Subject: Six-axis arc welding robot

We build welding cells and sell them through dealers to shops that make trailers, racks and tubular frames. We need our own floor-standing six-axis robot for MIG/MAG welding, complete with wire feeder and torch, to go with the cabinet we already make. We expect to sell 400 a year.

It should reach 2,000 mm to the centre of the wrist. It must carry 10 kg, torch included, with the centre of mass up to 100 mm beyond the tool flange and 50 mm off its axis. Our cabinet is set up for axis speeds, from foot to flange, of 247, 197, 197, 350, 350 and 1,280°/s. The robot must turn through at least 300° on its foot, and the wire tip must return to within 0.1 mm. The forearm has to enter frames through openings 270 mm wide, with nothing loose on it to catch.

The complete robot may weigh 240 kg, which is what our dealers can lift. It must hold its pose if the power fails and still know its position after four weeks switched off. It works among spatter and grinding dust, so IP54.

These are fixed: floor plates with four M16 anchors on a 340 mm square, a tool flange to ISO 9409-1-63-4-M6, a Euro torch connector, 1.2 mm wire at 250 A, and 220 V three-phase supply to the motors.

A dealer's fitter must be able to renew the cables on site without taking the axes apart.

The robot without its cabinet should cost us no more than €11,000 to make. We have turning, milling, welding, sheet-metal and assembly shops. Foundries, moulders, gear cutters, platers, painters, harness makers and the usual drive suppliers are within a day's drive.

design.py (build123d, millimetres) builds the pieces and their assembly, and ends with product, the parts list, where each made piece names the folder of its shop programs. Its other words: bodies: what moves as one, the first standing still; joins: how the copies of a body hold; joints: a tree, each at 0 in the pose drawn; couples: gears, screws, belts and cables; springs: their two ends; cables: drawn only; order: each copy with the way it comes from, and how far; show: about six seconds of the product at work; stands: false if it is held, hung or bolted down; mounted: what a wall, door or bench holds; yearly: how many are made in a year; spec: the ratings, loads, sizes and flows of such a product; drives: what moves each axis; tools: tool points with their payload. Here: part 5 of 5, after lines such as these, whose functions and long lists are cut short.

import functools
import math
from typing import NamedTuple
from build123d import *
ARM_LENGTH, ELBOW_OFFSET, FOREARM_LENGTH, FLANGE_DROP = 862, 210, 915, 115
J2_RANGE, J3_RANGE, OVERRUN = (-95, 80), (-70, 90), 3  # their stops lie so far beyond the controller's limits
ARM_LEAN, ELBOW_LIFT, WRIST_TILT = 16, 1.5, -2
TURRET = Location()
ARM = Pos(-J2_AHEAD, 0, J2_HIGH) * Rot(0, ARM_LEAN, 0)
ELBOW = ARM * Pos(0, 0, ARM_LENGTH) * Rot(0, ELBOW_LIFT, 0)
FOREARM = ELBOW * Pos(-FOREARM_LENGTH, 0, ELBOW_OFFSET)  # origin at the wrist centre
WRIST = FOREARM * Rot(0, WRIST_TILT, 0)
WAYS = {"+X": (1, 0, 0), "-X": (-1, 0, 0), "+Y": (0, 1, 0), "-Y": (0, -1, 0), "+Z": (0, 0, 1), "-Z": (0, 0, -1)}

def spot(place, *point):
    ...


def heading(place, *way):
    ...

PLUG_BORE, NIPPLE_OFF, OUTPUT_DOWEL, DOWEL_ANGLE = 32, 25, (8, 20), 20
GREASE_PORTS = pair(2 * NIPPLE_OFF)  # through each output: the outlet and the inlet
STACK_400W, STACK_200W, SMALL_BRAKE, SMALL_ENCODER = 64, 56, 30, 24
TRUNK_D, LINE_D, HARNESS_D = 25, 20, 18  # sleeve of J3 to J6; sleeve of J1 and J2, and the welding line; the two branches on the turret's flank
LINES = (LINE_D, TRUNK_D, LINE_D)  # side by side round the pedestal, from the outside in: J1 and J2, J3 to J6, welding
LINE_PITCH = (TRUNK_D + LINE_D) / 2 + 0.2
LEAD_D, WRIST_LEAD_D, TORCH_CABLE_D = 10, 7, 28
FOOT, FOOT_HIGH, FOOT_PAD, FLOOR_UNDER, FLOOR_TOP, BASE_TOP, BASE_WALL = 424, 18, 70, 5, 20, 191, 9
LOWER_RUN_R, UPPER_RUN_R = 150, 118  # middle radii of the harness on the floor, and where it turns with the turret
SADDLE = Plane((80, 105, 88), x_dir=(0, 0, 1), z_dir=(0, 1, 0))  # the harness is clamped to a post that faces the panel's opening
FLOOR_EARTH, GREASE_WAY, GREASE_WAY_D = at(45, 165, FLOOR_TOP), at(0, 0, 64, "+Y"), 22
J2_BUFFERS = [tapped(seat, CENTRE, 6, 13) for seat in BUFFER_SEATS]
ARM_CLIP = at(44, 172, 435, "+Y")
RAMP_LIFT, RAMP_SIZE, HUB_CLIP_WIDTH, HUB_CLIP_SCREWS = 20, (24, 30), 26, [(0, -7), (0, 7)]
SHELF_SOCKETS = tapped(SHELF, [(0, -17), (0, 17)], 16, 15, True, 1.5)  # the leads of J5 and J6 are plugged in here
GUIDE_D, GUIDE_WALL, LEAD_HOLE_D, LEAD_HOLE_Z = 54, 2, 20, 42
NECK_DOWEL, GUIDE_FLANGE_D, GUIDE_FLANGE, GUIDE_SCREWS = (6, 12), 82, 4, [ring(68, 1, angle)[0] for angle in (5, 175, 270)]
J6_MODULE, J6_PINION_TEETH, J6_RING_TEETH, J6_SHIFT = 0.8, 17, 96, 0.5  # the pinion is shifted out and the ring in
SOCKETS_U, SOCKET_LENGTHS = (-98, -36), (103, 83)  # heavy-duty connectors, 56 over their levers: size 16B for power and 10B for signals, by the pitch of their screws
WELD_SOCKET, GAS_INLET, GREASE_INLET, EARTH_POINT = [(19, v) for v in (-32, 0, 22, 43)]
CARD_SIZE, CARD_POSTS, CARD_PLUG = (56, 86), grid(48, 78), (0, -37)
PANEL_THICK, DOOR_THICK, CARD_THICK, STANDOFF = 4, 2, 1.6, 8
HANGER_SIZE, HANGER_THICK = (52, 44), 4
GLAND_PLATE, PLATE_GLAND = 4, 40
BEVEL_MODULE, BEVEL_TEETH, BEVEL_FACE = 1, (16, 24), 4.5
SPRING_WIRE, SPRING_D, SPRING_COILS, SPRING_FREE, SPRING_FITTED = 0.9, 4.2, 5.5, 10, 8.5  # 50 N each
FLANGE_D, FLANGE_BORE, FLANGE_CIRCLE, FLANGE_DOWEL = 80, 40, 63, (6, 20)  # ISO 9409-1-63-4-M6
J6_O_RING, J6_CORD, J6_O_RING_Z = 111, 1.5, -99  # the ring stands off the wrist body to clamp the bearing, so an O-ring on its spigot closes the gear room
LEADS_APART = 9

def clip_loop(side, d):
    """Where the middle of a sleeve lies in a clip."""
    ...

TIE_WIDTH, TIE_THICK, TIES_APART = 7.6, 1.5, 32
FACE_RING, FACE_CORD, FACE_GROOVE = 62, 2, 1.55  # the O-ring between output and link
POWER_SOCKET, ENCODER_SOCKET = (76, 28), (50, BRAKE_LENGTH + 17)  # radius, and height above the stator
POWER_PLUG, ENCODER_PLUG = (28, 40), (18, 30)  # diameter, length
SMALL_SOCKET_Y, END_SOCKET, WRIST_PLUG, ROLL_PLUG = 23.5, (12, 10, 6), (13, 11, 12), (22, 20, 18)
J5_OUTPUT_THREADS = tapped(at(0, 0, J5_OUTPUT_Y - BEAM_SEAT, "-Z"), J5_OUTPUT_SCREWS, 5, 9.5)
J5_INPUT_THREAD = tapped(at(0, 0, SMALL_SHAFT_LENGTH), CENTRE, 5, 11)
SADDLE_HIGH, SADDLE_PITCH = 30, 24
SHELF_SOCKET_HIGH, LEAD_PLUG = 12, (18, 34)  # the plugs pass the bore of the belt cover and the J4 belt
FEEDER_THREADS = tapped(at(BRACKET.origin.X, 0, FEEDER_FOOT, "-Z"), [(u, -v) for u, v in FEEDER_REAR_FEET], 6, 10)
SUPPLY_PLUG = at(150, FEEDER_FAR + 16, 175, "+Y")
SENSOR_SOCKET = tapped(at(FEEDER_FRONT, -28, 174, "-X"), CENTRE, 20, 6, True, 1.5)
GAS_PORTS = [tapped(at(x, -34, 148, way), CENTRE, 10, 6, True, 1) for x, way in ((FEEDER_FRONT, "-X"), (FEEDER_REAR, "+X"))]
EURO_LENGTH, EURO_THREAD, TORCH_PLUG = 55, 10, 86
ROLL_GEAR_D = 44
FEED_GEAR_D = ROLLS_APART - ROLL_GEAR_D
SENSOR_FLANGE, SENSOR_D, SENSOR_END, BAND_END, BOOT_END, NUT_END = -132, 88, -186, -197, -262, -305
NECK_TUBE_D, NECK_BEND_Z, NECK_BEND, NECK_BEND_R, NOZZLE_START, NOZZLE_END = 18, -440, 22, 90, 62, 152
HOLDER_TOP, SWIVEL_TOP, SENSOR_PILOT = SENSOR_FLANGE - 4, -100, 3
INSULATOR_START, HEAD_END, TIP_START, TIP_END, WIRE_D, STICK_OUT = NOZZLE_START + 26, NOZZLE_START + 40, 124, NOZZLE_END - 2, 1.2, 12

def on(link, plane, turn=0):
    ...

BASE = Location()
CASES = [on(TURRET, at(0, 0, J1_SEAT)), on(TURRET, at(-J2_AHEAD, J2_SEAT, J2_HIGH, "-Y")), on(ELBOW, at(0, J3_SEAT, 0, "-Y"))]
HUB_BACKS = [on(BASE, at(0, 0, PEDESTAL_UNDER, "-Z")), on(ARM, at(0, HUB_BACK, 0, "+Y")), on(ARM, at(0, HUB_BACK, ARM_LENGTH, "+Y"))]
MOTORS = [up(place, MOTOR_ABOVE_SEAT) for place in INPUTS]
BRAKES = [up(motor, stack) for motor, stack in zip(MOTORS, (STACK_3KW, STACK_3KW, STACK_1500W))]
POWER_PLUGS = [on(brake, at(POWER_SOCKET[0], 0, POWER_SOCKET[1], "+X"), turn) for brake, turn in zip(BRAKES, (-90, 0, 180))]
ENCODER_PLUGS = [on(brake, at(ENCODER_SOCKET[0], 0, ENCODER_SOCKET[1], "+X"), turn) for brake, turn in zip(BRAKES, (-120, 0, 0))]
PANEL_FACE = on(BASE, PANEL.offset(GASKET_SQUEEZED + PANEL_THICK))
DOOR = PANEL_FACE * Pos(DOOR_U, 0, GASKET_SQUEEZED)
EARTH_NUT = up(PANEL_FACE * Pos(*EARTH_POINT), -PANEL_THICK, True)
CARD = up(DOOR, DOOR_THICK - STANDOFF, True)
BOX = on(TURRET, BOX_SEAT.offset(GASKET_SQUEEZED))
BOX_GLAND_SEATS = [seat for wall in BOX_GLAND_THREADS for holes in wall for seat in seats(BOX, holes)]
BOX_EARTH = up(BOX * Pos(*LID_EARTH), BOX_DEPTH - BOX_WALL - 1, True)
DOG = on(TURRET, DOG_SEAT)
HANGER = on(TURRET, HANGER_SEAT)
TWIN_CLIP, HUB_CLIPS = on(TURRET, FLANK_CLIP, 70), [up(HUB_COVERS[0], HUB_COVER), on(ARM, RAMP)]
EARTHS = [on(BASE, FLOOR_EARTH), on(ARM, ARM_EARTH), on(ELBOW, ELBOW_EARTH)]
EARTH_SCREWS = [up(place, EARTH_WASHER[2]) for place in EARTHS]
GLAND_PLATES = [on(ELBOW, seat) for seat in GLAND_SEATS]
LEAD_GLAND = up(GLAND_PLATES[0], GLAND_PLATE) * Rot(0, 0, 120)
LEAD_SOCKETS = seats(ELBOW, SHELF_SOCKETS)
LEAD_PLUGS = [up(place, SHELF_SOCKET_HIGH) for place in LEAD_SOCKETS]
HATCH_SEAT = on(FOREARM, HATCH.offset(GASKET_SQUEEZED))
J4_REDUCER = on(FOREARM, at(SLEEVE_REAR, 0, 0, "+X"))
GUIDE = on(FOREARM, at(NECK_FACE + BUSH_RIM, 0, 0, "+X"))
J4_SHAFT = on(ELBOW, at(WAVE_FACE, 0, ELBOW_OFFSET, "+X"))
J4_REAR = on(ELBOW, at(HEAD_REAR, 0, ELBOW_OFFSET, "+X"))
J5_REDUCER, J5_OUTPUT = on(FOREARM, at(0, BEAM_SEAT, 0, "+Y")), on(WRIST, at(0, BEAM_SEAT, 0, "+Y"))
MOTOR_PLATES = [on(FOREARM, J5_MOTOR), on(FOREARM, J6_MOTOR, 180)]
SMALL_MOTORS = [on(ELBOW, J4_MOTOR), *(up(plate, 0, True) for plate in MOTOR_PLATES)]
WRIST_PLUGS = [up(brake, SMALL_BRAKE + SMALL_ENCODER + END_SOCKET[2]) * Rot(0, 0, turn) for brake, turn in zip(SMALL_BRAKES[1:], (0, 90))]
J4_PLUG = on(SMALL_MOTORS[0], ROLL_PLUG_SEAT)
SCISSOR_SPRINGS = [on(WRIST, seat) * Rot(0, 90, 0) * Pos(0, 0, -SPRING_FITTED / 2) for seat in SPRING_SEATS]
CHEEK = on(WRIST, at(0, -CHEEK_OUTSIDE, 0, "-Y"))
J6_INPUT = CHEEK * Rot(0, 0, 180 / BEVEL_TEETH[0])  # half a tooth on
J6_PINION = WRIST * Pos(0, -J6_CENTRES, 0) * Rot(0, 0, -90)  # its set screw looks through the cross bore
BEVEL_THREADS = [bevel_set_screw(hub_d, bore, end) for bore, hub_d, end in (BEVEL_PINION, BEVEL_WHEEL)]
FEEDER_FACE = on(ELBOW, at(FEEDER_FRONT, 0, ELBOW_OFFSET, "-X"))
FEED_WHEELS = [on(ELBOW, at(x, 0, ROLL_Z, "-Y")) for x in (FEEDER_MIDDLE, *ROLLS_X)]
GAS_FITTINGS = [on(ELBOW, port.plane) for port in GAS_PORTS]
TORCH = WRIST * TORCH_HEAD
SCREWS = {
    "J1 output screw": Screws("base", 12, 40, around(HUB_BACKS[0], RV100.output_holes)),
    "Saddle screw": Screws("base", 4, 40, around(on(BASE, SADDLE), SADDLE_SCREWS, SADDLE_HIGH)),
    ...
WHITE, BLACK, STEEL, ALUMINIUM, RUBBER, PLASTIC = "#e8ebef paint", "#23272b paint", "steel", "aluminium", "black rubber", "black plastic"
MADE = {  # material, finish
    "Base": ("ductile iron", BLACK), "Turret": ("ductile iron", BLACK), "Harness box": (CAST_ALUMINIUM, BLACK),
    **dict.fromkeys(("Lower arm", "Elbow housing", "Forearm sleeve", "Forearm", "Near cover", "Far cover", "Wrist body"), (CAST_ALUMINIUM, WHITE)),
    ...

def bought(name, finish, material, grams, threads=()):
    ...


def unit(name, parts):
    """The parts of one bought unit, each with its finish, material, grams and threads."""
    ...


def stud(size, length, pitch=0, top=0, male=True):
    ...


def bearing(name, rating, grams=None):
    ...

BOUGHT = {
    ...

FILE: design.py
    **unit("strain wave reducer size 17, ratio 80, with input shaft and cross-roller bearing", {
        "J5 circular spline": (STEEL, STEEL, 560), "J5 flexspline": (STEEL, STEEL, 230, J5_OUTPUT_THREADS.threads()),
        "J5 wave generator": (STEEL, STEEL, 110, J5_INPUT_THREAD.threads())}),
    # Both rings of the J4 shaft bearing are pressed, so it has the large internal clearance C4.
    **bearing("Shaft", "sealed ball bearing 6813-2RS C4 65x85x10", (45, 85)), **bearing("Trunnion", "sealed ball bearing 6811-2RS 55x72x9", (30, 53)),
    **bearing("Flange", "cross-roller bearing RB6013 60x90x13", (100, 200)), **bearing("Input", "BEARING 6900"), **bearing("Pinion", "BEARING 698"),
    "Needle bearing": bought("needle roller bearing NK 12/12, 12x19x12", STEEL, STEEL, 12),
    "Retaining ring": bought("spiral retaining ring for a shaft of 45", STEEL, "spring steel", 4),
    "Bevel pinion": bought("hardened and lapped bevel gear module 1, 16 teeth, D-bore 6x5", STEEL, STEEL, 9, BEVEL_THREADS[0].threads()),
    "Bevel wheel": bought("hardened and lapped bevel gear module 1, 24 teeth, D-bore 8x7", STEEL, STEEL, 19, BEVEL_THREADS[1].threads()),
    **{f"{joint} belt": bought(f"toothed belt HTD {length}-5M-9", RUBBER, "rubber", grams)
       for joint, length, grams in (("J4", 465, 17), ("J5", 840, 31), ("J6", 765, 28))},
    "J4 key": bought("parallel key DIN 6885 A 5x5x14", STEEL, STEEL, 2.5), "J6 key": bought("parallel key DIN 6885 A 3x3x10", STEEL, STEEL, 0.7),
    "Main O-ring": {"bought": "ORING 156x2.5"}, "Elbow O-ring": {"bought": "ORING 129x2.5"}, "Output O-ring": {"bought": f"ORING {FACE_RING}x{FACE_CORD}"},
    "Wrist O-ring": {"bought": f"ORING {J6_O_RING}x{J6_CORD}"},
    **{name: bought(f"shaft seal NBR {size}", RUBBER, "rubber NBR", grams) for name, size,
       grams in (("Input seal", "40x55x8", 14), ("Flange seal", "80x95x8", 26), ("Neck seal", "45x52x4", 4))},
    "Sealing cap": bought("sealing cap NBR 32x7", RUBBER, "rubber NBR", 7), "Wrist cap": bought("sealing cap NBR 37x5", RUBBER, "rubber NBR", 7),
    "Cable clamp": bought("saddle cable clamp for 20, 25 and 20", PLASTIC, "PA6", 22), "Guide bush": bought("barbed edge bush PA6 for a bore of 50", PLASTIC, "PA6", 3),
    "Grease nipple": bought("grease nipple DIN 71412 A M6", "zinc steel", STEEL, 3, stud(6, 5.5)),
    "Grease fitting": bought("grease line fitting M6 for tube 4x2.5", "brass", "brass", 6, stud(6, 5.5)),
    "Grease inlet": bought("bulkhead grease nipple M8x1 for tube 4x2.5", "zinc steel", STEEL, 9, stud(8, 6, 1)),
    "J1 buffer": bought("polyurethane sleeve 24x30x25", RUBBER, "polyurethane rubber", 8),
    "J2 buffer": bought("polyurethane stop buffer 25x20 with stud M6x12", RUBBER, "polyurethane rubber", 18, stud(6, 12)),
    "Cable tie": bought("cable tie 7.6 x 300", PLASTIC, "PA6", 3), "Earth washer": bought("serrated lock washer DIN 6798 A M5", "zinc steel", STEEL, 0.3),
    "Grease grommet": bought("plug grommet NBR for a hole of 22 and a tube of 4", RUBBER, "rubber NBR", 4),
    "Window trim": bought("edge trim NBR for a wall of 2, ring of 170", RUBBER, "rubber NBR", 3),
    "Tube bearing": bought("slit clip-in plain bearing 54x60x5", PLASTIC, "acetal (POM)", 6),
    "Bracket insulator": bought("insulating shoulder washer M8", PLASTIC, "PA6-GF30", 1.3),
    "Mesh shim": bought("shim ring DIN 988 6x12x0.5", STEEL, STEEL, 0.3),
    "J3 buffer": bought("polyurethane sleeve 16x24x10", RUBBER, "polyurethane rubber", 3),
    "Lead grommet": bought("slit grommet NBR for a hole of 20 and two leads of 7", RUBBER, "rubber NBR", 4),
    "Rim seal": bought("self-adhesive lip seal NBR 5x3.5, ring of 378", RUBBER, "rubber NBR", 12),
    **{name: bought(f"cable gland M{size}x1.5 for {d} mm", PLASTIC, "PA6", grams, stud(size, 7, 1.5))
       for name, size, d, grams in (("Harness gland", 25, HARNESS_D, 18), ("Trunk gland", 32, TRUNK_D, 28), ("Weld line gland", 32, LINE_D, 28))},
    "Lead gland": bought(f"split cable gland M{PLATE_GLAND}x1.5 for two leads of {LEAD_D} mm", PLASTIC, "PA6", 32, stud(PLATE_GLAND, 7, 1.5)),
    **unit("keyed hybrid connector pair M16x1.5 with bayonet and snap-in insert: 4 contacts of 10 A at 250 V, 10 screened signal contacts", {
        "Lead socket": (BLACK, ALUMINIUM, 20, stud(SHELF_SOCKETS.d, 6, 1.5)), "Lead plug": (BLACK, ALUMINIUM, 22)}),
    "Twin clip": bought("rubber-lined twin cable clip 2x18", PLASTIC, STEEL, 25), "Single clip": bought("rubber-lined cable clip 20", PLASTIC, STEEL, 15),
    "Hub clip": bought("rubber-lined twin cable clip for 25 and 20", PLASTIC, STEEL, 55),
    "Power socket": bought("heavy-duty modular panel connector size 16B, keyed: three modules of 4 contacts of 40 A, one of 12 of 10 A at 250 V", "grey paint", ALUMINIUM, 240),
    "Signal socket": bought("heavy-duty modular panel connector size 10B, keyed: two modules of 25 screened signal contacts, one of 12 of 10 A", "grey paint", ALUMINIUM, 190),
    "Weld socket": bought("welding current socket 35-50, 350 A, insulated, M20x1.5", PLASTIC, "brass", 90, stud(20, 6, 1.5)),
    "Gas inlet": bought("bulkhead gas coupling M12x1.5", "brass", "brass", 30, stud(12, 6, 1.5)),
    "Branch connector": bought("keyed hybrid bulkhead connector M40x1.5 with four motor leads: 4 contacts of 30 A and 12 of 13 A at 400 V, 32 screened signal contacts",
                               ALUMINIUM, ALUMINIUM, 160, stud(PLATE_GLAND, 6, 1.5)),
    "Standoff": {"bought": f"STANDOFF M3x{STANDOFF}"}, "Keeper washer": {"bought": "ISO7089 M3"},
    **dict.fromkeys(("Adapter washer", "Neck washer", "J4 case washer"), {"bought": "ISO7089 M6"}), "Bracket washer": {"bought": "ISO7089 M8"},
    **{f"{name} dowel": {"bought": "ISO2338 {}x{}".format(*size)} for name, size in (("Flange", FLANGE_DOWEL), ("Neck", NECK_DOWEL))},
    "Output dowel": bought("diamond locating pin {} x {}, hardened and ground".format(*OUTPUT_DOWEL), STEEL, STEEL, 6),
    "Plate washer": {"bought": "ISO7089 M4"}, "Earth nut": {"bought": "ISO4032 M5"},
    **unit("four-roll filler feeder with gearbox, DC motor 24 V 80 W, gas valve and Euro socket M33x2", {
        "Feeder case": (BLACK, STEEL, 1900, [t for holes in (FEEDER_THREADS, SENSOR_SOCKET, *GAS_PORTS) for t in holes.threads()]),
        "Feeder hood": ("#eef0f4 paint", ALUMINIUM, 330), "Feeder pane": ("clear", "PC", 13), "Feeder latch": (PLASTIC, "PA6", 4),
        "Wire drive": (ALUMINIUM, ALUMINIUM, 620), "Feed motor": (BLACK, STEEL, 1500), "Feed gear": (STEEL, STEEL, 50), "Feed roll": (STEEL, STEEL, 150),
        "Drive insulator": (PLASTIC, "PA6-GF30", 50), "Socket insulator": (PLASTIC, "PA6-GF30", 11),
        "Euro socket": ("brass", "brass", 330, stud(33, EURO_THREAD, 2, EURO_LENGTH + EURO_THREAD))}),
    "Torch plug": bought("Euro plug M33x2 of the torch cable, 350 A", PLASTIC, "PA6", 160, stud(33, EURO_THREAD + 1, 2, EURO_THREAD + 1, False)),
    "Sensor plug": bought("keyed round connector M20x1.5, 5 poles, 24 V", "#4a5662 plastic", "PA6", 45, stud(20, 6, 1.5)),
    "Gas coupling": bought("self-closing gas coupling M10x1", "chrome", "brass", 20, stud(10, 6, 1)),
    **unit("torch mount with collision sensor 24 V and endless swivel 350 A, for hollow wrists", {
        "Sensor housing": (BLACK, ALUMINIUM, 380), "Sensor band": (ALUMINIUM, ALUMINIUM, 30),
        "Sensor boot": ("#33373b rubber", "rubber", 80), "Torch holder": (STEEL, ALUMINIUM, 620),
        "Swivel pin": ("brass", "brass", 23), "Swivel sleeve": (PLASTIC, "PA6-GF30", 24),
        "Torch nut": (PLASTIC, "PA6", 80, stud(NECK_TUBE_D, 20, 1.5, NUT_END + 8, False))}),
    **unit("gas-cooled robot MIG/MAG torch 350 A, 22 degrees, for filler of 1.2 mm", {
        "Torch neck": ("chrome", "brass", 190, stud(NECK_TUBE_D, 20, 1.5, NUT_END + 8)), "Neck insulation": ("#d9dade plastic", "glass fibre", 50),
        "Current tube": ("copper", "copper", 270), "Torch head": ("chrome", "brass", 80), "Nozzle insulator": ("#f2f2f2 paint", "ceramic", 28),
        "Tip holder": ("brass", "brass", 15), "Contact tip": ("copper", "copper", 10), "Gas nozzle": ("chrome", "copper", 55)}),
    **{name: {"bought": f"{row.standard} M{row.size}x{row.length}", **({"finish": "blackened steel"} if row.body != "flange" and "motor" not in name else {})}
       for name, row in SCREWS.items()},
}


# ---------------------------------------------------------------- Bodies and joints
def copies(names):
    """Names of copies from a text: 'Pin' is Pin-1, 'Pin 2' is Pin-2, 'Pin 1..3' are three; screws come with all their copies."""
    out = []
    for name in (name.strip() for name in names.split(",")):
        piece, _, numbers = name.rpartition(" ")
        if name in SCREWS:
            piece, numbers = name, f"1..{len(SCREWS[name].seats)}"
        elif not numbers[0].isdigit():
            piece, numbers = name, "1"
        ends = [int(number) for number in numbers.split("..")]
        out += [name] if name[0] == "@" else [f"{piece}-{k}" for k in range(ends[0], ends[-1] + 1)]
    return out


SENSOR_PARTS = "Sensor housing, Sensor band, Sensor boot, Torch holder, Torch nut"
TORCH_PARTS = "Torch neck, Neck insulation, Current tube, Torch head, Nozzle insulator, Tip holder, Contact tip, Gas nozzle"
SWIVEL_PARTS = "Swivel pin, Swivel sleeve"
FEEDER_PARTS = "Feeder case, Feeder hood, Feeder pane 1..2, Feeder latch, Wire drive, Drive insulator, Feed motor, Socket insulator, Euro socket"
MOTOR_CASES = ["Main stator, Main brake, Main encoder, Main motor tie 1..4, Main cap screw 1..4, J1 power plug, J1 encoder plug",
               "Main stator 2, Main brake 2, Main encoder 2, Main motor tie 5..8, Main cap screw 5..8, J2 power plug, J2 encoder plug",
               "Elbow stator, Elbow brake, Elbow encoder, Elbow motor tie 1..4, Elbow cap screw 1..4, J3 power plug, J3 encoder plug",
               "Roll stator, Roll brake, Roll encoder, Roll plug", "Wrist stator, Wrist brake, Wrist encoder", "Wrist stator 2, Wrist brake 2, Wrist encoder 2"]
ROTORS = ["Main rotor", "Main rotor 2", "Elbow rotor", "Roll rotor", "Wrist rotor", "Wrist rotor 2"]
BODIES = {
    "base": "Base, Main reducer output, Output O-ring, Output dowel",
    "turret": f"Turret, Stop dog, J1 buffer, J2 buffer 1..2, Cable hanger, Cable tie 1..2, Box gasket, Harness box, Harness gland 1..2, Trunk gland, Weld line gland, Twin clip, "
              f"Main reducer case 1..2, Main O-ring 1..2, Input seal 1..2, {MOTOR_CASES[0]}, {MOTOR_CASES[1]}",
    "lower arm": "Lower arm, Main reducer output 2, Elbow reducer output, Output O-ring 2..3, J2 clamp ring, J3 clamp ring, Sealing cap 2..3, Grease nipple 1..2, "
                 "Output dowel 2..3, Shoulder cover, Elbow cover, Hub clip 1..2, Single clip, Earth washer 2",
    "elbow": f"Elbow housing, J3 buffer 1..2, Elbow reducer case, Elbow O-ring, Input seal 3, {MOTOR_CASES[2]}, {MOTOR_CASES[3]}, Harness plate 1..2, Branch connector, Lead gland, "
             "Lead socket 1..2, Lead plug 1..2, Earth washer 3, Tube bearing, J4 case washer 1..12, Bracket insulator 1..4, Bracket washer 1..4, "
             f"Nut plate, J4 belt, Shaft bearing outer, Bearing holder, Belt cover, J4 circular spline, Feeder spacer 1..4, Feeder bracket, {FEEDER_PARTS}, Torch plug, Sensor plug, Gas coupling 1..2",
    "forearm": f"Forearm, Forearm sleeve, J4 flexspline, Guide tube, Guide bush 1..2, Lead grommet, Cover gasket 1..2, Near cover, Far cover, Motor plate 1..2, Plate washer 1..8, {MOTOR_CASES[4]}, {MOTOR_CASES[5]}, "
               "Guide flange, Window trim, Hatch gasket, Hatch cover, Neck washer 1..8, Neck dowel, Wrist plug 1..2, J5 belt, J6 belt, J5 circular spline, Trunnion bearing outer, Bearing retainer",
    "wrist": "Wrist body, J5 flexspline, J5 clamp disc, Trunnion, Trunnion bearing inner, Input bearing outer 1..2, Pinion bearing outer, Pinion spacer, Needle bearing, "
             "Keeper washer 1..2, Flange bearing outer, Bearing ring, Wrist O-ring, Flange seal, Neck seal, Wrist cap",
    "flange": f"Tool flange, Ring gear, Backlash gear, Scissor spring 1..4, Retaining ring, Flange bearing inner, Flange dowel, Adapter ring, Adapter washer 1..4, {SENSOR_PARTS}, {TORCH_PARTS}",
    "swivel": SWIVEL_PARTS,
    "J1 rotor": "Main rotor, Main input gear", "J2 rotor": "Main rotor 2, Main input gear 2", "J3 rotor": "Elbow rotor, Elbow input gear",
    "J4 rotor": "Roll rotor, J4 motor pulley, Large pulley washer",
    "J5 rotor": "Wrist rotor, Wrist motor pulley, Small pulley washer", "J6 rotor": "Wrist rotor 2, Wrist motor pulley 2, Small pulley washer 2",
    "J4 input": "Hollow shaft, J4 wave generator, J4 pulley, J4 key, Shaft bearing inner",
    "J5 input": "J5 wave generator, J5 pulley, Small pulley washer 3",
    "J6 input": "Input shaft, Input spacer, J6 pulley, J6 key, Small pulley washer 4, Input bearing inner 1..2, Bevel pinion, Mesh shim",
    "J6 pinion": "Pinion shaft, Pinion bearing inner, Bevel wheel",
    "feed gear": "Feed gear", "front roll": "Feed roll", "rear roll": "Feed roll 2",
}


def hinge(name, carrier, moves, place, way="+Z", span=None):
    return {"name": name, "type": "hinge", "on": carrier, "moves": moves, "at": spot(place),
            "axis": heading(place, *WAYS[way]), **({"range": list(span)} if span else {})}

# J2 and J3 are kept in range by the drives' monitored limits, and their buffers take the peak torque and a run-in at teaching speed. J4 to J6 have no stops.
JOINTS = [
    hinge("J1", "base", "turret", TURRET, span=(-170, 170)),
    hinge("J2", "turret", "lower arm", ARM, "+Y", (end - ARM_LEAN for end in J2_RANGE)),
    hinge("J3", "lower arm", "elbow", ELBOW, "+Y", (end - ELBOW_LIFT for end in J3_RANGE)),
    hinge("J4", "elbow", "forearm", FOREARM, "+X", (-170, 170)),
    hinge("J5", "forearm", "wrist", FOREARM, "+Y", (90 - 120 - WRIST_TILT, 90 + 120 - WRIST_TILT)),  # 120 to each side of the straight wrist
    hinge("J6", "wrist", "flange", WRIST, span=(-360, 360)), hinge("swivel", "flange", "swivel", WRIST),
    *(hinge(f"J{k + 1} rotor", carrier, f"J{k + 1} rotor", place) for k,
      (carrier, place) in enumerate(zip(("turret", "turret", "elbow", "elbow", "forearm", "forearm"), MOTORS + SMALL_MOTORS))),
    hinge("J4 input", "elbow", "J4 input", J4_SHAFT), hinge("J5 input", "forearm", "J5 input", J5_REDUCER),
    hinge("J6 input", "wrist", "J6 input", J6_INPUT), hinge("J6 pinion", "wrist", "J6 pinion", J6_PINION),
    *(hinge(name, "elbow", body, place) for name, body, place in zip(("wire feed", "front roll", "rear roll"), ("feed gear", "front roll", "rear roll"), FEED_WHEELS)),
]


def couple(follows, drive, between, **how):
    return {"follows": follows, "drive": drive, "between": copies(between), **how}


COUPLES = [
    couple("J1 rotor", "J1", "Main input gear, Main reducer output", ratio=-81, unit=True),
    couple("J2 rotor", "J2", "Main input gear 2, Main reducer output 2", ratio=-121, unit=True),
    couple("J3 rotor", "J3", "Elbow input gear, Elbow reducer output", ratio=126, unit=True),
    couple("J4 input", "J4", "J4 wave generator, J4 flexspline", ratio=-50, unit=True),
    couple("J4 rotor", "J4 input", "J4 motor pulley, J4 pulley", belt="J4 belt-1"),
    couple("J5 input", "J5", "J5 wave generator, J5 flexspline", ratio=-80, unit=True),
    couple("J5 rotor", "J5 input", "Wrist motor pulley, J5 pulley", belt="J5 belt-1"),
    couple("J6 pinion", "J6", "Pinion shaft, Ring gear", ratio=-J6_RING_TEETH / J6_PINION_TEETH),
    couple("J6 input", "J6 pinion", "Bevel pinion, Bevel wheel", ratio=BEVEL_TEETH[1] / BEVEL_TEETH[0]),
    couple("J6 rotor", "J6 input", "Wrist motor pulley 2, J6 pulley", belt="J6 belt-1"),
    couple("front roll", "wire feed", "Feed roll, Feed gear", ratio=-FEED_GEAR_D / ROLL_GEAR_D, unit=True),
    couple("rear roll", "wire feed", "Feed roll 2, Feed gear", ratio=-FEED_GEAR_D / ROLL_GEAR_D, unit=True),
]
# N m rated and peak, degrees a second; motor torque x ratio x efficiency, or what reducer, belt or bearings bear if that is less
RATINGS = [(620, 1850, 247), (980, 2500, 197), (410, 1030, 197), (60, 106, 350), (29, 56, 350), (10.7, 24, 1280)]
DRIVES = [{"joint": f"J{k + 1}", "by": [copies(MOTOR_CASES[k])[0], *copies(ROTORS[k])], "rated": rated,
           "peak": peak, "speed": speed, "brake": True, **({"with": "J5"} if k == 5 else {})}
          for k, (rated, peak, speed) in enumerate(RATINGS)] + [{"joint": "wire feed", "by": copies("Feed motor, Feed gear"), "rated": 3, "peak": 6, "speed": 1200}]
PRESSED = ["Input seal, Turret", "Input seal 2, Turret", "Input seal 3, Elbow housing", "Sealing cap, Base", "Sealing cap 2, Lower arm", "Sealing cap 3, Lower arm",
           *(f"Standoff {k}, Battery door" for k in range(1, 5)), "Flange seal, Bearing ring",
           "Neck seal, Wrist body", "Wrist cap, Wrist body", "Flange dowel, Adapter ring", "Neck dowel, Forearm", "Grease grommet, Base", "Window trim, Guide tube",
           "Output dowel, Main reducer output", "Output dowel 2, Main reducer output 2", "Output dowel 3, Elbow reducer output",
           "Shaft bearing inner, Hollow shaft", "Shaft bearing outer, Bearing holder", "Trunnion bearing inner, Trunnion",
           "Input bearing outer, Trunnion", "Input bearing outer 2, Trunnion",
           "Pinion bearing outer, Wrist body", "Needle bearing, Wrist body", "J1 buffer, Stop dog",
           "J3 buffer, J3 stop screw 1", "J3 buffer 2, J3 stop screw 2", "Guide bush, Guide tube",
           "Guide bush 2, Guide tube", "Lead grommet, Forearm sleeve"]


# ---------------------------------------------------------------- Order of assembly
def put(names, place=None, way="+Z", travel=150):
    return {"put": copies(names), **({"from": heading(place, *WAYS[way]), "travel": travel} if place else {})}


def drive_in(name, first=1, last=None):
    row = SCREWS[name]
    return put(f"{name} {first}..{last or len(row.seats)}", row.seats[first - 1], travel=row.length + 30)


def slip_in(names, place, *moves):
    """A piece that comes round a corner; the moves lead from its place outward."""
    return {"put": copies(names), "path": [[round(a - b, 3) for a, b in zip(spot(place, *move), spot(place))] for move in moves]}


def group(name, *steps):
    return {"group": name, "steps": list(steps)}


def large_joint(k, name, copy):
    """The groups of a large joint's reducer and motor, and the steps that put them into their housing."""
    joint, case = f"J{k + 1}", CASES[k]
    groups = [group(f"{joint} reducer", put(f"{name} reducer case {copy}, {name} reducer output {copy}"),
                    put(f"{name} O-ring {copy}", case, travel=30), put(f"Output O-ring {k + 1}, Output dowel {k + 1}", case, "-Z", 30)),
              group(f"{joint} motor", put(f"{MOTOR_CASES[k]}, {ROTORS[k]}"), put(f"{name} input gear {copy}", case, "-Z", 80),
                    drive_in(f"{joint} gear screw with thread lock"))]
    steps = [put(f"Input seal {k + 1}", case), put(f"@{joint} reducer", case, "-Z"), drive_in(f"{joint} case screw"),
             put(f"@{joint} motor", case, travel=250), drive_in(f"{joint} motor screw")]
    return groups, steps


def close_hub(k):
    """The screws and grease ways of a hub of the lower arm."""
    return [put(f"J{k + 1} clamp ring", HUB_BACKS[k]), drive_in(f"J{k + 1} output screw"),
            put(f"Sealing cap {k + 1}, Grease nipple {k}", HUB_BACKS[k]), drive_in("Drain plug", k, k)]


def wrist_motor(k):
    """A wrist motor on its plate; its plug comes through the window in the other tray."""
    joint, plate = f"J{k + 4}", MOTOR_PLATES[k - 1]
    return [group(f"{joint} motor", put(f"{MOTOR_CASES[k + 3]}, {ROTORS[k + 3]}"), put(f"Motor plate {k}", plate),
                  drive_in(f"{joint} motor screw"), put(f"Wrist motor pulley {k}", plate)),
            put(f"@{joint} motor", plate), put(f"Wrist plug {k}", plate, "-Z"), put(f"Plate washer {4 * k - 3}..{4 * k}", plate),
            drive_in("Motor plate screw", 4 * k - 3, 4 * k)]


def wrist_belt(k):
    joint, plate = f"J{k + 4}", MOTOR_PLATES[k - 1]
    return [put(f"{joint} pulley", plate), put(f"{joint} belt", plate), put(f"Small pulley washer {k}, Small pulley washer {k + 2}", plate), drive_in(f"{joint} pulley screw with thread lock"),
            drive_in(f"{joint} input screw with thread lock")]


(J1_GROUPS, J1_STEPS), (J2_GROUPS, J2_STEPS), (J3_GROUPS, J3_STEPS) = large_joint(0, "Main", 1), large_joint(1, "Main", 2), large_joint(2, "Elbow", 1)
ORDER = [
    put("Base"), put("Earth washer", BASE), drive_in("Earth screw"), drive_in("Floor plug"),
    put("Grease grommet", BASE, "+Y", 160), put("Slide shelf", BASE), drive_in("Shelf screw"), put("Rim seal", BASE),
    *J1_GROUPS, *J2_GROUPS, group("turret", put("Turret"), *(put(f"J2 buffer {k + 1}", on(TURRET, holes.plane), travel=50) for k, holes in enumerate(J2_BUFFERS)),
                                  *J1_STEPS, put("Cable hanger", HANGER), drive_in("Hanger screw with thread lock"),
                                  put("Stop dog", DOG), put("Dog screw with thread lock", TURRET, "+Y"), put("J1 buffer", DOG),
                                  *J2_STEPS, drive_in("J1 drain plug"), drive_in("Port plug")),
    put("@turret", BASE), drive_in("J1 output screw"), put("Sealing cap, Grease fitting", HUB_BACKS[0]),
    # The lower ends of the harness, which are no thicker than its lines, are fed down through the turret's window and drawn round the pedestal to the panel's opening.
    # It is tied through the one and clamped through the other, and is renewed the same way on the installed robot.
    group("harness box", put("Harness box"), drive_in("Box earth screw"), put("Harness gland 1..2", BOX, "-X"), put("Trunk gland, Weld line gland", BOX, "+X")),
    put("Box gasket", BOX), *({"put": [name], "in_place": "tied"} for name in copies("Cable tie 1..2")), put("@harness box", BOX), drive_in("Box screw"),
    put("Cable clamp", BASE, "+Y"), drive_in("Saddle screw"),
    group("lower arm", put("Lower arm"), drive_in("Lug plug")), put("@lower arm", ARM, "+Y"), *close_hub(1),
    *J3_GROUPS, group("elbow", put("Elbow housing"), *J3_STEPS, drive_in("J3 stop screw"), put("J3 buffer 1..2", ELBOW, "+Y"), drive_in("Eye plug")),
    put("@elbow", ARM, "-Y"), *close_hub(2),

    group("trunnion", put("Input shaft"), put("Mesh shim", CHEEK, "-Z"), put("Bevel pinion", CHEEK, "-Z"), drive_in("Bevel pinion screw with thread lock"),
          put("Input bearing inner, Input bearing outer", CHEEK), put("Trunnion", CHEEK), put("Input spacer", CHEEK),
          put("Input bearing inner 2, Input bearing outer 2", CHEEK), put("J6 key", J6_INPUT, "+X"), put("Trunnion bearing inner, Trunnion bearing outer", CHEEK)),
    group("flange", put("Bearing ring"), put("Wrist O-ring", WRIST, travel=30), put("Flange seal", WRIST, "-Z"),
          put("Flange bearing inner, Flange bearing outer", WRIST), put("Tool flange", WRIST, "-Z"),
          put("Ring gear", WRIST), put("Scissor spring 1..4", WRIST), put("Backlash gear", WRIST), drive_in("Ring gear screw with thread lock"),
          {"put": copies("Retaining ring"), "in_place": "wound"}),
    group("guide tube", put("Guide tube"), put("Guide flange", GUIDE, "-Z"), put("Guide bush", GUIDE, "-Z"), put("Guide bush 2", GUIDE), put("Window trim", GUIDE, "+Y", 40)),
    group("upper arm", put("Forearm"), put("Neck dowel", J4_REDUCER), put("Forearm sleeve", J4_REDUCER), put("Neck washer 1..8", J4_REDUCER),
          drive_in("Neck screw"), put("@guide tube", J4_REDUCER), drive_in("Guide screw"),
          put("J4 circular spline, J4 flexspline, J4 wave generator", J4_REDUCER, travel=220), drive_in("J4 output screw"),
          put("Hollow shaft", J4_REDUCER), drive_in("Wave generator screw with thread lock"), put("J4 key", J4_SHAFT, "+X"), put("J4 pulley", J4_REDUCER),
          put("J5 circular spline, J5 flexspline, J5 wave generator", J5_REDUCER), drive_in("J5 case screw"),
          slip_in("Wrist body", WRIST, (0, -2.5, 0), (0, 0, -150)), put("J5 clamp disc", CHEEK), drive_in("J5 output screw"),
          put("Pinion bearing inner, Pinion bearing outer", WRIST, "-Z"), slip_in("Bevel wheel", WRIST, (0, 0, 4), (0, -80, 0)),
          put("Pinion spacer", WRIST, "-Z"), put("Needle bearing", WRIST, "-Z"), put("Pinion shaft", WRIST, "-Z"), drive_in("Bevel wheel screw with thread lock"),
          put("Keeper washer 1..2", WRIST, "-Z"), drive_in("Keeper screw"), put("@trunnion", CHEEK),
          drive_in("Trunnion screw"), put("Bearing retainer", CHEEK), drive_in("Retainer screw"),
          slip_in("Wrist cap", WRIST, (0, 12, 0), (-90, 0, 0)), put("Neck seal", WRIST, "-Z"), put("@flange", WRIST, "-Z"), drive_in("Bearing ring screw")),
    put("@upper arm", J4_REDUCER, "-Z", 220), put("J4 case washer 1..12", J4_REDUCER), drive_in("J4 case screw"),
    *wrist_motor(1), *wrist_motor(2), *wrist_belt(1), *wrist_belt(2),
    put("Nut plate", J4_REAR), slip_in(f"{MOTOR_CASES[3]}, {ROTORS[3]}", ELBOW, (-32, 0, 0), (0, -100, 0)),
    put("J4 motor screw", SMALL_MOTORS[0], travel=130), put("J4 motor pulley", J4_REAR), put("J4 belt", J4_REAR),
    put("Large pulley washer", J4_REAR), drive_in("J4 pulley screw with thread lock"),
    group("shaft bearing", put("Bearing holder"), put("Shaft bearing inner, Shaft bearing outer", J4_REAR, "-Z")), put("@shaft bearing", J4_REAR, travel=60),
    group("belt cover", put("Belt cover"), put("Tube bearing", J4_REAR, travel=30)), put("@belt cover", J4_REAR, travel=60),
    drive_in("Holder screw"), drive_in("Belt cover screw"),

    group("branch", put("Harness plate 2"), put("Branch connector", GLAND_PLATES[1])), put("@branch", GLAND_PLATES[1]), drive_in("Gland plate screw", 5, 8),
    put("Earth washer 3", EARTHS[2]), drive_in("Elbow earth screw"),
    group("lead plate", put("Harness plate"), put("Lead gland", GLAND_PLATES[0])), put("@lead plate", GLAND_PLATES[0]), drive_in("Gland plate screw", 1, 4),
    # The wrist leads go in from the rear of the guide tube, motor plugs first; a hand leads them on through the hatch, and presses the slit grommet in round them.
    put("Lead socket 1..2", ELBOW, travel=40), put("Lead plug 1..2", ELBOW, travel=30),
    slip_in("Lead grommet", FOREARM, (40, 0, 0), (0, 24, -2), (0, 20, -26), (0, 120, 0)),
    put("Hatch gasket", HATCH_SEAT), put("Hatch cover", HATCH_SEAT), drive_in("Hatch screw"),
    put("Shoulder cover, Elbow cover", ARM, "+Y"), drive_in("Hub cover screw"),
    put("Hub clip, Single clip, Earth washer 2", ARM, "+Y"), drive_in("Cover clip screw with thread lock"), drive_in("Arm clip screw"), drive_in("Arm earth screw"),
    put("Hub clip 2", HUB_CLIPS[1]), drive_in("Ramp clip screw with thread lock"),
    put("Twin clip", TWIN_CLIP), drive_in("Flank clip screw"),
    group("panel", put("Connector panel"), put("Power socket, Signal socket, Weld socket, Gas inlet, Grease inlet", DOOR),
          drive_in("Socket screw"), drive_in("Earth stud"), put("Earth nut", EARTH_NUT, travel=30)),
    put("Panel gasket", DOOR), put("@panel", DOOR), drive_in("Panel screw"), put("Door gasket", DOOR),
    group("battery door", put("Battery door"), put("Standoff 1..4", DOOR), put("Battery card", CARD), drive_in("Card screw")),
    put("@battery door", DOOR), drive_in("Door screw"),
    put("Cover gasket", FOREARM, "-Y"), put("Near cover", FOREARM, "-Y"), drive_in("Side cover screw", 1, 8),
    put("Cover gasket 2", FOREARM, "+Y"), put("Far cover", FOREARM, "+Y"), drive_in("Side cover screw", 9, 16),
    put("Feeder spacer 1..4", ELBOW), put("Feeder bracket", ELBOW), put("Bracket insulator 1..4", ELBOW), put("Bracket washer 1..4", ELBOW),
    drive_in("Bracket screw with thread lock"),
    group("feeder", put(f"{FEEDER_PARTS}, Feed gear, Feed roll 1..2"), put("Torch plug, Sensor plug, Gas coupling", FEEDER_FACE),
          put("Gas coupling 2", FEEDER_FACE, "-Z")),
    put("@feeder", ELBOW), drive_in("Feeder front screw"), drive_in("Feeder rear screw"),
    group("adapter", put("Adapter ring"), put("Flange dowel", WRIST, "-Z")), put("@adapter", WRIST, "-Z"), put("Adapter washer 1..4", WRIST, "-Z"), drive_in("Adapter screw"),
    put(f"{SENSOR_PARTS}, {SWIVEL_PARTS}", WRIST, "-Z"), drive_in("Sensor screw"), put(TORCH_PARTS, WRIST, "-Z", 220),
]


# ---------------------------------------------------------------- Cables
def via(body, place, *points):
    """Points (x, y, z) of a cable in a frame; a fourth entry gives its way there."""
    return [[body, spot(place, *p[:3]), *(heading(place, *WAYS.get(way, way)) for way in p[3:])] for p in points]


def through(body, place, start, end, x=0):
    """Straight through a gland or socket, along its axis."""
    return via(body, place, *((x, 0, z, "+Z" if end > start else "-Z") for z in (start, end)))


def in_clip(body, place, side, d, way):
    return via(body, place, (*clip_loop(side, d), way))


def in_hub_clip(k, side, d):
    x, _, z = clip_loop(side, d)
    return via("lower arm", HUB_CLIPS[k], *((x, end * HUB_CLIP_WIDTH / 2, z, "-Y") for end in (1, -1)))


def cable(d, *stretches, finish=RUBBER):
    """Where no way is given, the cable heads from the point before to the point after."""
    points = [point for stretch in stretches for point in stretch]
    for before, point, after in zip(points[:1] + points, points, points[1:] + points[-1:]):
        if len(point) == 2:
            way = (Vector(point[1]) - Vector(before[1])).normalized() + (Vector(after[1]) - Vector(point[1])).normalized()
            point.append(heading(BASE, *way))
    return {"d": d, "finish": finish, "through": points}


def circling(radius, angle, z, hand):
    c, s = math.cos(math.radians(angle)), math.sin(math.radians(angle))
    return radius * c, radius * s, z, (-hand * s, hand * c, 0)


def in_saddle(k, y=0, u=0, v=0):
    return via("base", on(BASE, SADDLE), (SADDLE_PITCH * (k - 1) + u, y, LINES[k] / 2 - 0.2 + v, "+Y"))


def base_loop(k):
    """From the saddle down to the floor of the base and round it, up in a rolling U, and back to the hanger.
    The U travels 75 degrees to each side; where the upper run grows longer than a third of a turn, it lies on the slide shelf."""
    low, high = (radius + LINE_PITCH * (1 - k) for radius in (LOWER_RUN_R, UPPER_RUN_R))
    tied = [(LINE_PITCH * (1 - k), side * TIES_APART / 2, HANGER_THICK + LINES[k] / 2, "-Y") for side in (1, -1)]
    return [*in_saddle(k, -SLEEVE_MOUTH), *in_saddle(k, 8),
            *via("base", BASE, *FLOOR_WAYS[k], *(circling(low, angle, FLOOR_TOP + LINES[k] / 2, -1) for angle in FLOOR_RUN), *LOOP_WAYS[k]),
            *via("turret", TURRET, circling(high, LOOP_ANGLE, LOOP_TOPS[k], 1), UPPER_WAYS[k]), *via("turret", HANGER, *tied), *via("turret", TURRET, *BOX_WAYS[k])]


def cores(d, start, ways, k, u, v):
    """A bundle of cores from the back of the panel into the mouth of a line, at u, v from its middle."""
    return cable(d, via("base", PANEL_FACE, (*start, -14, "-Z")), via("base", BASE, *ways), in_saddle(k, -SLEEVE_MOUTH, u, v))


def from_box(k):
    return through("turret", BOX_GLAND_SEATS[k], -7, 24)


def angled_end(body, place, size, way):
    return via(body, place, (0.75 * size[1], 0, size[0], way))


def encoder_lead(body, k):
    """Branches off at the motor's power plug."""
    start = POWER_SOCKET[0] + POWER_PLUG[0], 0, POWER_SOCKET[1] + 0.4 * POWER_PLUG[0], "+Z"
    return cable(WRIST_LEAD_D, via(body, BRAKES[k], start), via(body, ENCODER_PLUGS[k], (0, 0, ENCODER_PLUG[1], "-Z")))


def from_branch(u, v):
    return via("elbow", GLAND_PLATES[1], (u, v, GLAND_PLATE - 24, "-Z"))


def wrist_tail(k, *web):
    """From the branch connector to a socket on the shelf; its insert passes the socket's thread."""
    return cable(WRIST_LEAD_D, from_branch(7, 5 * (3 - 2 * k)), via("elbow", ELBOW, *web), via("elbow", LEAD_SOCKETS[k - 1], (0, 0, -18, "+Z")))


def wrist_lead(k, side, bay):
    """Loose cores in a braid, with a plug at each end: from the shelf along the guide tube and through its window to the motor."""
    return cable(WRIST_LEAD_D, via("elbow", LEAD_PLUGS[k - 1], (0, 0, LEAD_PLUG[1], "+Z")),
                 via("elbow", ELBOW, (-91, 25 * side, 186), (-112, 24 * side, 214), (-142, 15 * side, 222, "-X")),
                 via("forearm", FOREARM, (600, 9 * side, 16, "-X"), (545, 5 * side, 27), *((x, LEADS_APART / 2 * side, LEAD_HOLE_Z, "-X") for x in (505, 450)), *bay),
                 via("forearm", WRIST_PLUGS[k - 1], (WRIST_PLUG[0], 0, WRIST_PLUG[2] / 2, "-X")))


# The cabinet, which is left out, holds the six servo drives, the contactor that the stop button opens, the brake outputs and the welding source.
# Rails: 220 V three-phase from each drive, behind its own breaker; rated and peak 14 and 42 A for J1 and J2, 7.5 and 22 A for J3, 2.8 and 8 A for J4,
#   1.6 and 5 A for J5 and J6; brakes 24 V, 4 A in all, fused; encoders 5 V, 1 A; encoder back-up 3.6 V, 0.3 mA from the battery card;
#   feeder motor and gas valve 24 V, 4 A, fused; collision sensor 24 V, 20 mA; welding current 250 A; shielding gas.
# Power socket: three phases and earth for each motor; J1 to J3 on its 12 contacts of 40 A (lasting; the peaks take under a second), J4 to J6 on its 12 of 10 A.
# Signal socket, of another size: 36 encoder cores, their 6 screens and the sensor's 2 on its 50 signal contacts; 7 brake cores and 4 for feeder and valve on its 12 of 10 A.
# Behind them the cores are sorted into three lines, which run on uncut. The harness is made up on a board with its box, glands and plugs; its modules clip into the sockets last.
# The two sleeves are corrugated, stiffened by a spring wire and greased. They hold single cores (2.7 across for J1 to J3, 1.8 for J4 to J6, 1.4 for brakes)
#   and screened encoder cables of 5.5, which slide in them.
# J1 and J2 (motor, brake, encoder): drives 1 and 2, by the outer sleeve (103 mm2 in a bore of 15.5: 55%), which ends in the harness box and forks there.
# J3 to J6: drives 3 to 6, by the middle sleeve (164 mm2 in a bore of 20: 52%) and the branch connector (30 A for J3, 13 A for the others);
#   J5 and J6 go on through the two plugs on the shelf, which are pulled to change the J4 belt or the wrist leads.
# Feeder, gas valve, welding current and the sensor's stop input: by the welding line, a coaxial cable (gas tube of 6, 42 mm2 of copper, insulation to 14,
#   a layer of control cores of 1.6, jacket), to the feeder's plug,
#   and on by the torch cable, the swivel and the current tube to the contact tip. The current returns by the work clamp. It is kept out of the robot
#   by the insulation of the neck and the swivel, by the feeder's two insulators, and again by those under the feeder's bracket.
# Earth: panel, base, harness box, lower arm and elbow have leads and screws of their own; turret and forearm take it from the frames of their motors.
EARTH_LEAD = "#9bb52e plastic"
FLOOR_RUN, LOOP_ANGLE, LOOP_TOPS = (-90, -122), -125, (194, 202, 172)  # degrees between which the lines lie on the floor; where the U ends, and how high
LOOP_WAYS = [[(-158, -55, 48, (-0.21, 0.83, 0.51)), (-162, -19, 93, (0.1, 0.31, 0.95)), (-152, -19, 141, (0.26, -0.3, 0.92)), (-132, -52, 182, (0.41, -0.79, 0.46))],
             [(-137, -42, 48, (-0.24, 0.82, 0.51)), (-143, -5, 95, (0.05, 0.33, 0.94)), (-134, -3, 147, (0.27, -0.28, 0.92)), (-113, -37, 190, (0.41, -0.79, 0.45))],
             [(-114, -35, 43, (-0.21, 0.83, 0.51)), (-118, -3, 83, (0.08, 0.32, 0.94)), (-110, -2, 126, (0.26, -0.28, 0.92)), (-92, -31, 162, (0.41, -0.79, 0.45))]]
SLEEVE_MOUTH = 14  # the lines begin so far ahead of the saddle
FLOOR_WAYS = [[(161, 81, 55, (0.65, -0.74, -0.2)), (172, -65, 30, (-0.38, -0.92, 0.03))],
              [(158, 86, 79, (0.64, -0.74, -0.21)), (158, -60, 48, (-0.55, -0.83, -0.12))],
              [(153, 85, 104, (0.65, -0.73, -0.21)), (141, -52, 60, (-0.62, -0.73, -0.29))]]
UPPER_WAYS = [(3, -155, 199, (0.99, -0.13, 0.08)), (9, -132, 203, (1, -0.07, 0)), (9, -111, 193, (0.94, -0.07, 0.35))]
BOX_WAYS = [[(144, -72, 218, (0.44, 0.68, 0.58)), (152, -40, 255, (-0.05, 0.55, 0.83))],
            [(156, -30, 230, (0.63, 0.44, 0.64))],
            [(119, -36, 221, (0.57, 0.52, 0.64)), (179, -1, 285, (0.57, 0.64, 0.52))]]
FORK_WAYS = [[(166, -26, 275, (0.9, 0.23, 0.37)), (186, -28, 276, (0.83, -0.48, -0.28))], [(157, -25, 275, (0.5, 0.5, 0.75)), (183, -25, 296, (0.8, -0.5, 0.35))]]
# The loops over J2 are 735 and 670 long, and need 700 and 640 at the end of its range with bends of three diameters; those over J3 are 720 and 520, and bend on 3.5 diameters or more all through its range.
SHOULDER_LOOPS = [[(140, 257, 231, (-0.67, 0.72, -0.19)), (-29, 331, 220, (-1, -0.02, 0.03)), (-197, 265, 239, (-0.65, -0.55, 0.52))],
                  [(148, 239, 269, (-0.55, 0.79, -0.27)), (11, 331, 248, (-0.99, 0.16, 0.02)), (-147, 277, 253, (-0.65, -0.69, 0.31))]]
ELBOW_LOOPS = [[(21, 257, 11, (0.13, 0.67, 0.73)), (8, 344, 98, (-0.46, 0.61, 0.64)), (-76, 375, 150, (-0.96, -0.14, 0.22)), (-161, 317, 140, (-0.47, -0.81, -0.33)), (-174, 205, 90, (0.14, -0.92, -0.38))],
               [(39, 265, 11, (0.02, 0.7, 0.72)), (74, 320, 118, (0.52, -0.07, 0.85)), (137, 240, 183, (0.3, -0.95, 0.09))]]
ARM_WAYS = [[(-12, 207, 100, "+Z"), (12, 168, 215), (20, 128, 340), (18, 124, 600, (-0.05, 0.05, 1)), (9, 154, 695, (-0.1, 0.53, 0.85))],  # inside the arm, through its two windows
            [(28, 204, 100), (54, 190, 260)], [(54, 175, 620), (45, 171, 705)]]  # outside it, below and above the single clip
CABLES = [
    cable(4, via("base", PANEL_FACE, (SOCKETS_U[0], 36, -14, "-Z"), (-40, 44, -34)), via("base", EARTH_NUT, (0, 0, 8, "-Z")), finish=EARTH_LEAD),
    cable(4, via("base", EARTH_NUT, (0, 0, 8, "+Z")), via("base", BASE, (31, 180, 52, (0.6, -0.75, -0.3))), via("base", EARTH_SCREWS[0], (0, 0, 5, "-Z")), finish=EARTH_LEAD),
    cable(2.5, via("turret", BOX, (-40, 22, 42, (0.7, 0.7, 0)), (-14, 33, 44)), via("turret", BOX_EARTH, (0, 0, 4, "-Z")), finish=EARTH_LEAD),
    cable(4, via("lower arm", ARM, (-32, 208, 50, (-0.5, 0, 0.9)), (-42, 203, 100)), via("lower arm", EARTH_SCREWS[1], (0, 0, 5, (0.3, -0.7, -0.6))), finish=EARTH_LEAD),
    cable(4, via("base", PANEL_FACE, (*GREASE_INLET, -14, "-Z")), via("base", BASE, (6, 158, 44, "-Y")), through("base", on(BASE, GREASE_WAY), 102, 70),
          via("base", HUB_BACKS[0], (*GREASE_PORTS[1], 14, "-Z")), finish="#d9dade plastic"),  # grease to J1
    cable(4, via("base", CARD, (*CARD_PLUG, CARD_THICK, "+Z")), via("base", BASE, (26, 188, 142, "-X")), via("base", PANEL_FACE, (SOCKETS_U[1], -26, -14, "+Z"))),
    cores(9, (SOCKETS_U[0], 22), [(-72, 168, 62, (0.85, -0.36, -0.38)), (8, 135, 57, (0.85, -0.52, -0.07))], 0, -3, 0),
    cores(9, (SOCKETS_U[0], -6), [(-80, 176, 104, (0.88, -0.47, 0.07)), (9, 155, 101, (0.63, -0.77, 0))], 1, 5, 0),
    cores(7, (SOCKETS_U[1], 22), [(10, 150, 70, (0.7, -0.7, 0))], 0, 4, 2), cores(11, (SOCKETS_U[1], 6), [(5, 152, 85, (0.7, -0.7, 0))], 1, -4, 1),
    cores(5, (SOCKETS_U[1], -14), [(0, 140, 110, (0.7, -0.7, 0))], 2, -5, -5), cores(14, WELD_SOCKET, [(23, 140, 119, (0.5, -0.85, -0.17))], 2, 2, 1), cores(6, GAS_INLET, [], 2, -6, 4),
    cable(LINE_D, base_loop(0)),
    cable(HARNESS_D, from_box(0), via("turret", TURRET, (140, -141, 260, "-X")), in_clip("turret", TWIN_CLIP, -1, HARNESS_D, "+Y"),
          via("turret", TURRET, (-10, -168, 330, (-0.3, -0.35, 0.9))),
          via("turret", POWER_PLUGS[1], (0, 0, POWER_PLUG[1], "-Z"))),
    cable(HARNESS_D, from_box(1), via("turret", TURRET, (140, -141, 294, "-X")), in_clip("turret", TWIN_CLIP, 1, HARNESS_D, "+Y"),
          angled_end("turret", POWER_PLUGS[0], POWER_PLUG, "-X")),
    *(cable(7, via("turret", TURRET, BOX_WAYS[0][-1], *ways), from_box(k)[:1]) for k, ways in enumerate(FORK_WAYS)),  # the cores of J2 and of J1, inside the box
    cable(WRIST_LEAD_D, angled_end("turret", ENCODER_PLUGS[0], ENCODER_PLUG, "+X"), via("turret", BRAKES[0], (80, -28, 30), (102, -10.6, 2, (0.5, 0.8, -0.3)))),
    encoder_lead("turret", 1), encoder_lead("elbow", 2),
    cable(TRUNK_D, base_loop(1), from_box(2), via("turret", TURRET, *SHOULDER_LOOPS[0]), in_hub_clip(0, -1, TRUNK_D),
          via("lower arm", ARM, *ARM_WAYS[0]), in_hub_clip(1, -1, TRUNK_D),
          via("elbow", ELBOW, *ELBOW_LOOPS[0]), via("elbow", GLAND_PLATES[1], (0, 0, GLAND_PLATE + 24, "-Z"))),
    cable(LINE_D, base_loop(2), from_box(3), via("turret", TURRET, *SHOULDER_LOOPS[1]), in_hub_clip(0, 1, LINE_D),
          via("lower arm", ARM, *ARM_WAYS[1]), in_clip("lower arm", on(ARM, ARM_CLIP), 1, LINE_D, "-Y"),
          via("lower arm", ARM, *ARM_WAYS[2]), in_hub_clip(1, 1, LINE_D),
          via("elbow", ELBOW, *ELBOW_LOOPS[1]), via("elbow", on(ELBOW, SUPPLY_PLUG), (0, 0, 0, "-Z"))),
    cable(LEAD_D, from_branch(0, 6), through("elbow", LEAD_GLAND, -12, 16, -(LEAD_D + 3) / 2), via("elbow", ELBOW, (-126, -136, 68, (0.75, -0.65, 0))),
          angled_end("elbow", POWER_PLUGS[2], POWER_PLUG, "-X")),
    cable(LEAD_D, from_branch(-4, -5), through("elbow", LEAD_GLAND, -12, 16, (LEAD_D + 3) / 2), via("elbow", ELBOW, (-204, -129, 101, (-0.7, -0.1, 0.7)), (-228, -129, 131, (-0.5, 0.1, 0.9))),
          via("elbow", J4_PLUG, (0, 0, ROLL_PLUG[2], "-Z"))),
    cable(5, via("elbow", SMALL_MOTORS[0], (0, 40, STACK_400W, "+Z"), (0, 44, STACK_400W + 24, "+Z"), (0, SMALL_SOCKET_Y + 6, STACK_400W + SMALL_BRAKE + SMALL_ENCODER / 2, "-Y"))),
    wrist_tail(1, (-135, -2, 53, (0.7, -0.6, -0.1)), (-98, -17, 64, (0.7, -0.1, 0.7))), wrist_tail(2, (-131, 5, 57, (0.9, -0.35, -0.25)), (-100, 8, 61, (0.75, 0.4, 0.55))),
    wrist_lead(1, -1, [(409, -36, 39, (-0.7, -0.7, 0))]),
    wrist_lead(2, 1, [(416, 10, 57, (-0.8, 0.2, 0.6)), (375, 25, 73, (-1, 0.3, 0)), (310, 45, 72, (-0.7, 0.2, -0.6))]),
    cable(TORCH_CABLE_D, via("elbow", FEEDER_FACE, (0, 0, EURO_LENGTH + TORCH_PLUG, "+Z"), (0, 4, 190, "+Z")),
          via("forearm", FOREARM, (600, 0, -6, "-X"), (490, 0, -9), (420, 0, -18, "-X"),
              (257, 0, -18, "-X"), (85, 0, 35, "-X"), (25, 0, 10)),  # this bow is the slack for J5
          via("wrist", WRIST, (0, 0, -50, "-Z"), (0, 0, SWIVEL_TOP, "-Z"))),  # it ends on the swivel, and holds that still against the wrist
    cable(WIRE_D, via("flange", WRIST, (0, 0, SWIVEL_TOP, "-Z"), (0, 0, NECK_BEND_Z + 18, "-Z")),
          via("flange", TORCH, (0, 0, -18, "-Z"), (0, 0, -TIP_END - STICK_OUT, "-Z")), finish="copper"),  # the welding wire
    cable(10, via("elbow", GAS_FITTINGS[0], (0, 0, 24, "+Z")), via("elbow", ELBOW, (-39, -22, 154, (-0.9, 0.3, 0.4)), (-106, -12, 199, (-0.5, 0, 0.85))), finish="#5f7d78 rubber"),

    cable(4, via("elbow", on(ELBOW, SENSOR_SOCKET.plane), (0, 0, 54, "+Z")), via("elbow", ELBOW, (-58, -44, 172), (-72, -17, 200, (0, 0.8, 0.6)))),
    cable(2.5, via("elbow", ELBOW, (-12, 0, 228, "+Z"), (-66, 0, 300, "-X"), (-116, 0, 268), (-124, 2, ELBOW_OFFSET + TORCH_CABLE_D / 2, "-Z")),
          finish="#55532e rubber"),  # senses the arc voltage
    cable(4, via("elbow", ELBOW, (-4, -45, 178, "-Y"), (-16, -58, 205, "+Z"), (-8, -36, 236, "+Y"), (-2, -12, 222, (0, 0.7, -0.7))), finish="#3d4f78 plastic"),  # touch sensing
    cable(4, via("elbow", GLAND_PLATES[1], (-18, -6, GLAND_PLATE + 12, "-X")), via("elbow", EARTH_SCREWS[2], (0, 0, 5, (-0.5, -0.2, -0.8))), finish=EARTH_LEAD),
]

product = {
    "name": "Six-axis arc welding robot, 2000 mm reach",
    "yearly": 400,
    "pieces": {**{name: {"folder": name.lower().replace(" ", "_"), "material": material, "finish": finish} for name, (material, finish) in MADE.items()}, **BOUGHT},
    "bodies": {body: copies(", ".join([names, *(name for name, row in SCREWS.items() if row.body == body)])) for body, names in BODIES.items()},
    "joins": [*([*copies(names), "press"] for names in PRESSED), ["Guide flange-1", "Guide tube-1", "weld"],
              ["Tube bearing-1", "Belt cover-1", "snap"], ["Rim seal-1", "Base-1", "glue"], *([name, "Cable hanger-1", "tie"] for name in copies("Cable tie 1..2"))],
    "joints": JOINTS,
    "couples": COUPLES,
    "springs": [{"copy": f"Scissor spring-{k + 1}", "from": ["flange", spot(place)], "to": ["flange", spot(place, 0, 0, SPRING_FITTED)]} for k, place in enumerate(SCISSOR_SPRINGS)],
    "drives": DRIVES,
    "tools": [{"on": "Tool flange-1", "at": spot(WRIST, 0, 0, -FLANGE_DROP), "payload_kg": 10}],
    "cables": CABLES,
    "order": ORDER,
    "show": [{"move": {"J1": 35, "J2": -50, "J3": -5, "J5": 45}, "seconds": 1.5},
             {"move": {"J1": -35, "J2": -52, "J3": -2, "J4": 20, "J6": 200, "wire feed": 720}, "seconds": 3, "steady": True},
             {"move": {"J1": -90, "J2": -10, "J3": 10, "J4": -90, "J5": 100, "J6": -200}, "seconds": 1.5},
             {"move": dict.fromkeys(("J1", "J2", "J3", "J4", "J5", "J6"), 0), "seconds": 1.5}],
    "stands": False,
    "mounted": ["Base-1"],  # on four M16 anchors, which are left out
    # The shielding gas runs from the gas inlet through the welding line, the feeder's valve and the torch cable.
    "spec": {"grams": 217000, "volts": 220, "ip": 54,
             "flows": [{"of": "argon", "bar": 0.5, "in": spot(WRIST, 0, 0, SWIVEL_TOP - 10), "out": spot(TORCH, -6, 0, 10 - NOZZLE_END), "bore": 1.5}]},
}
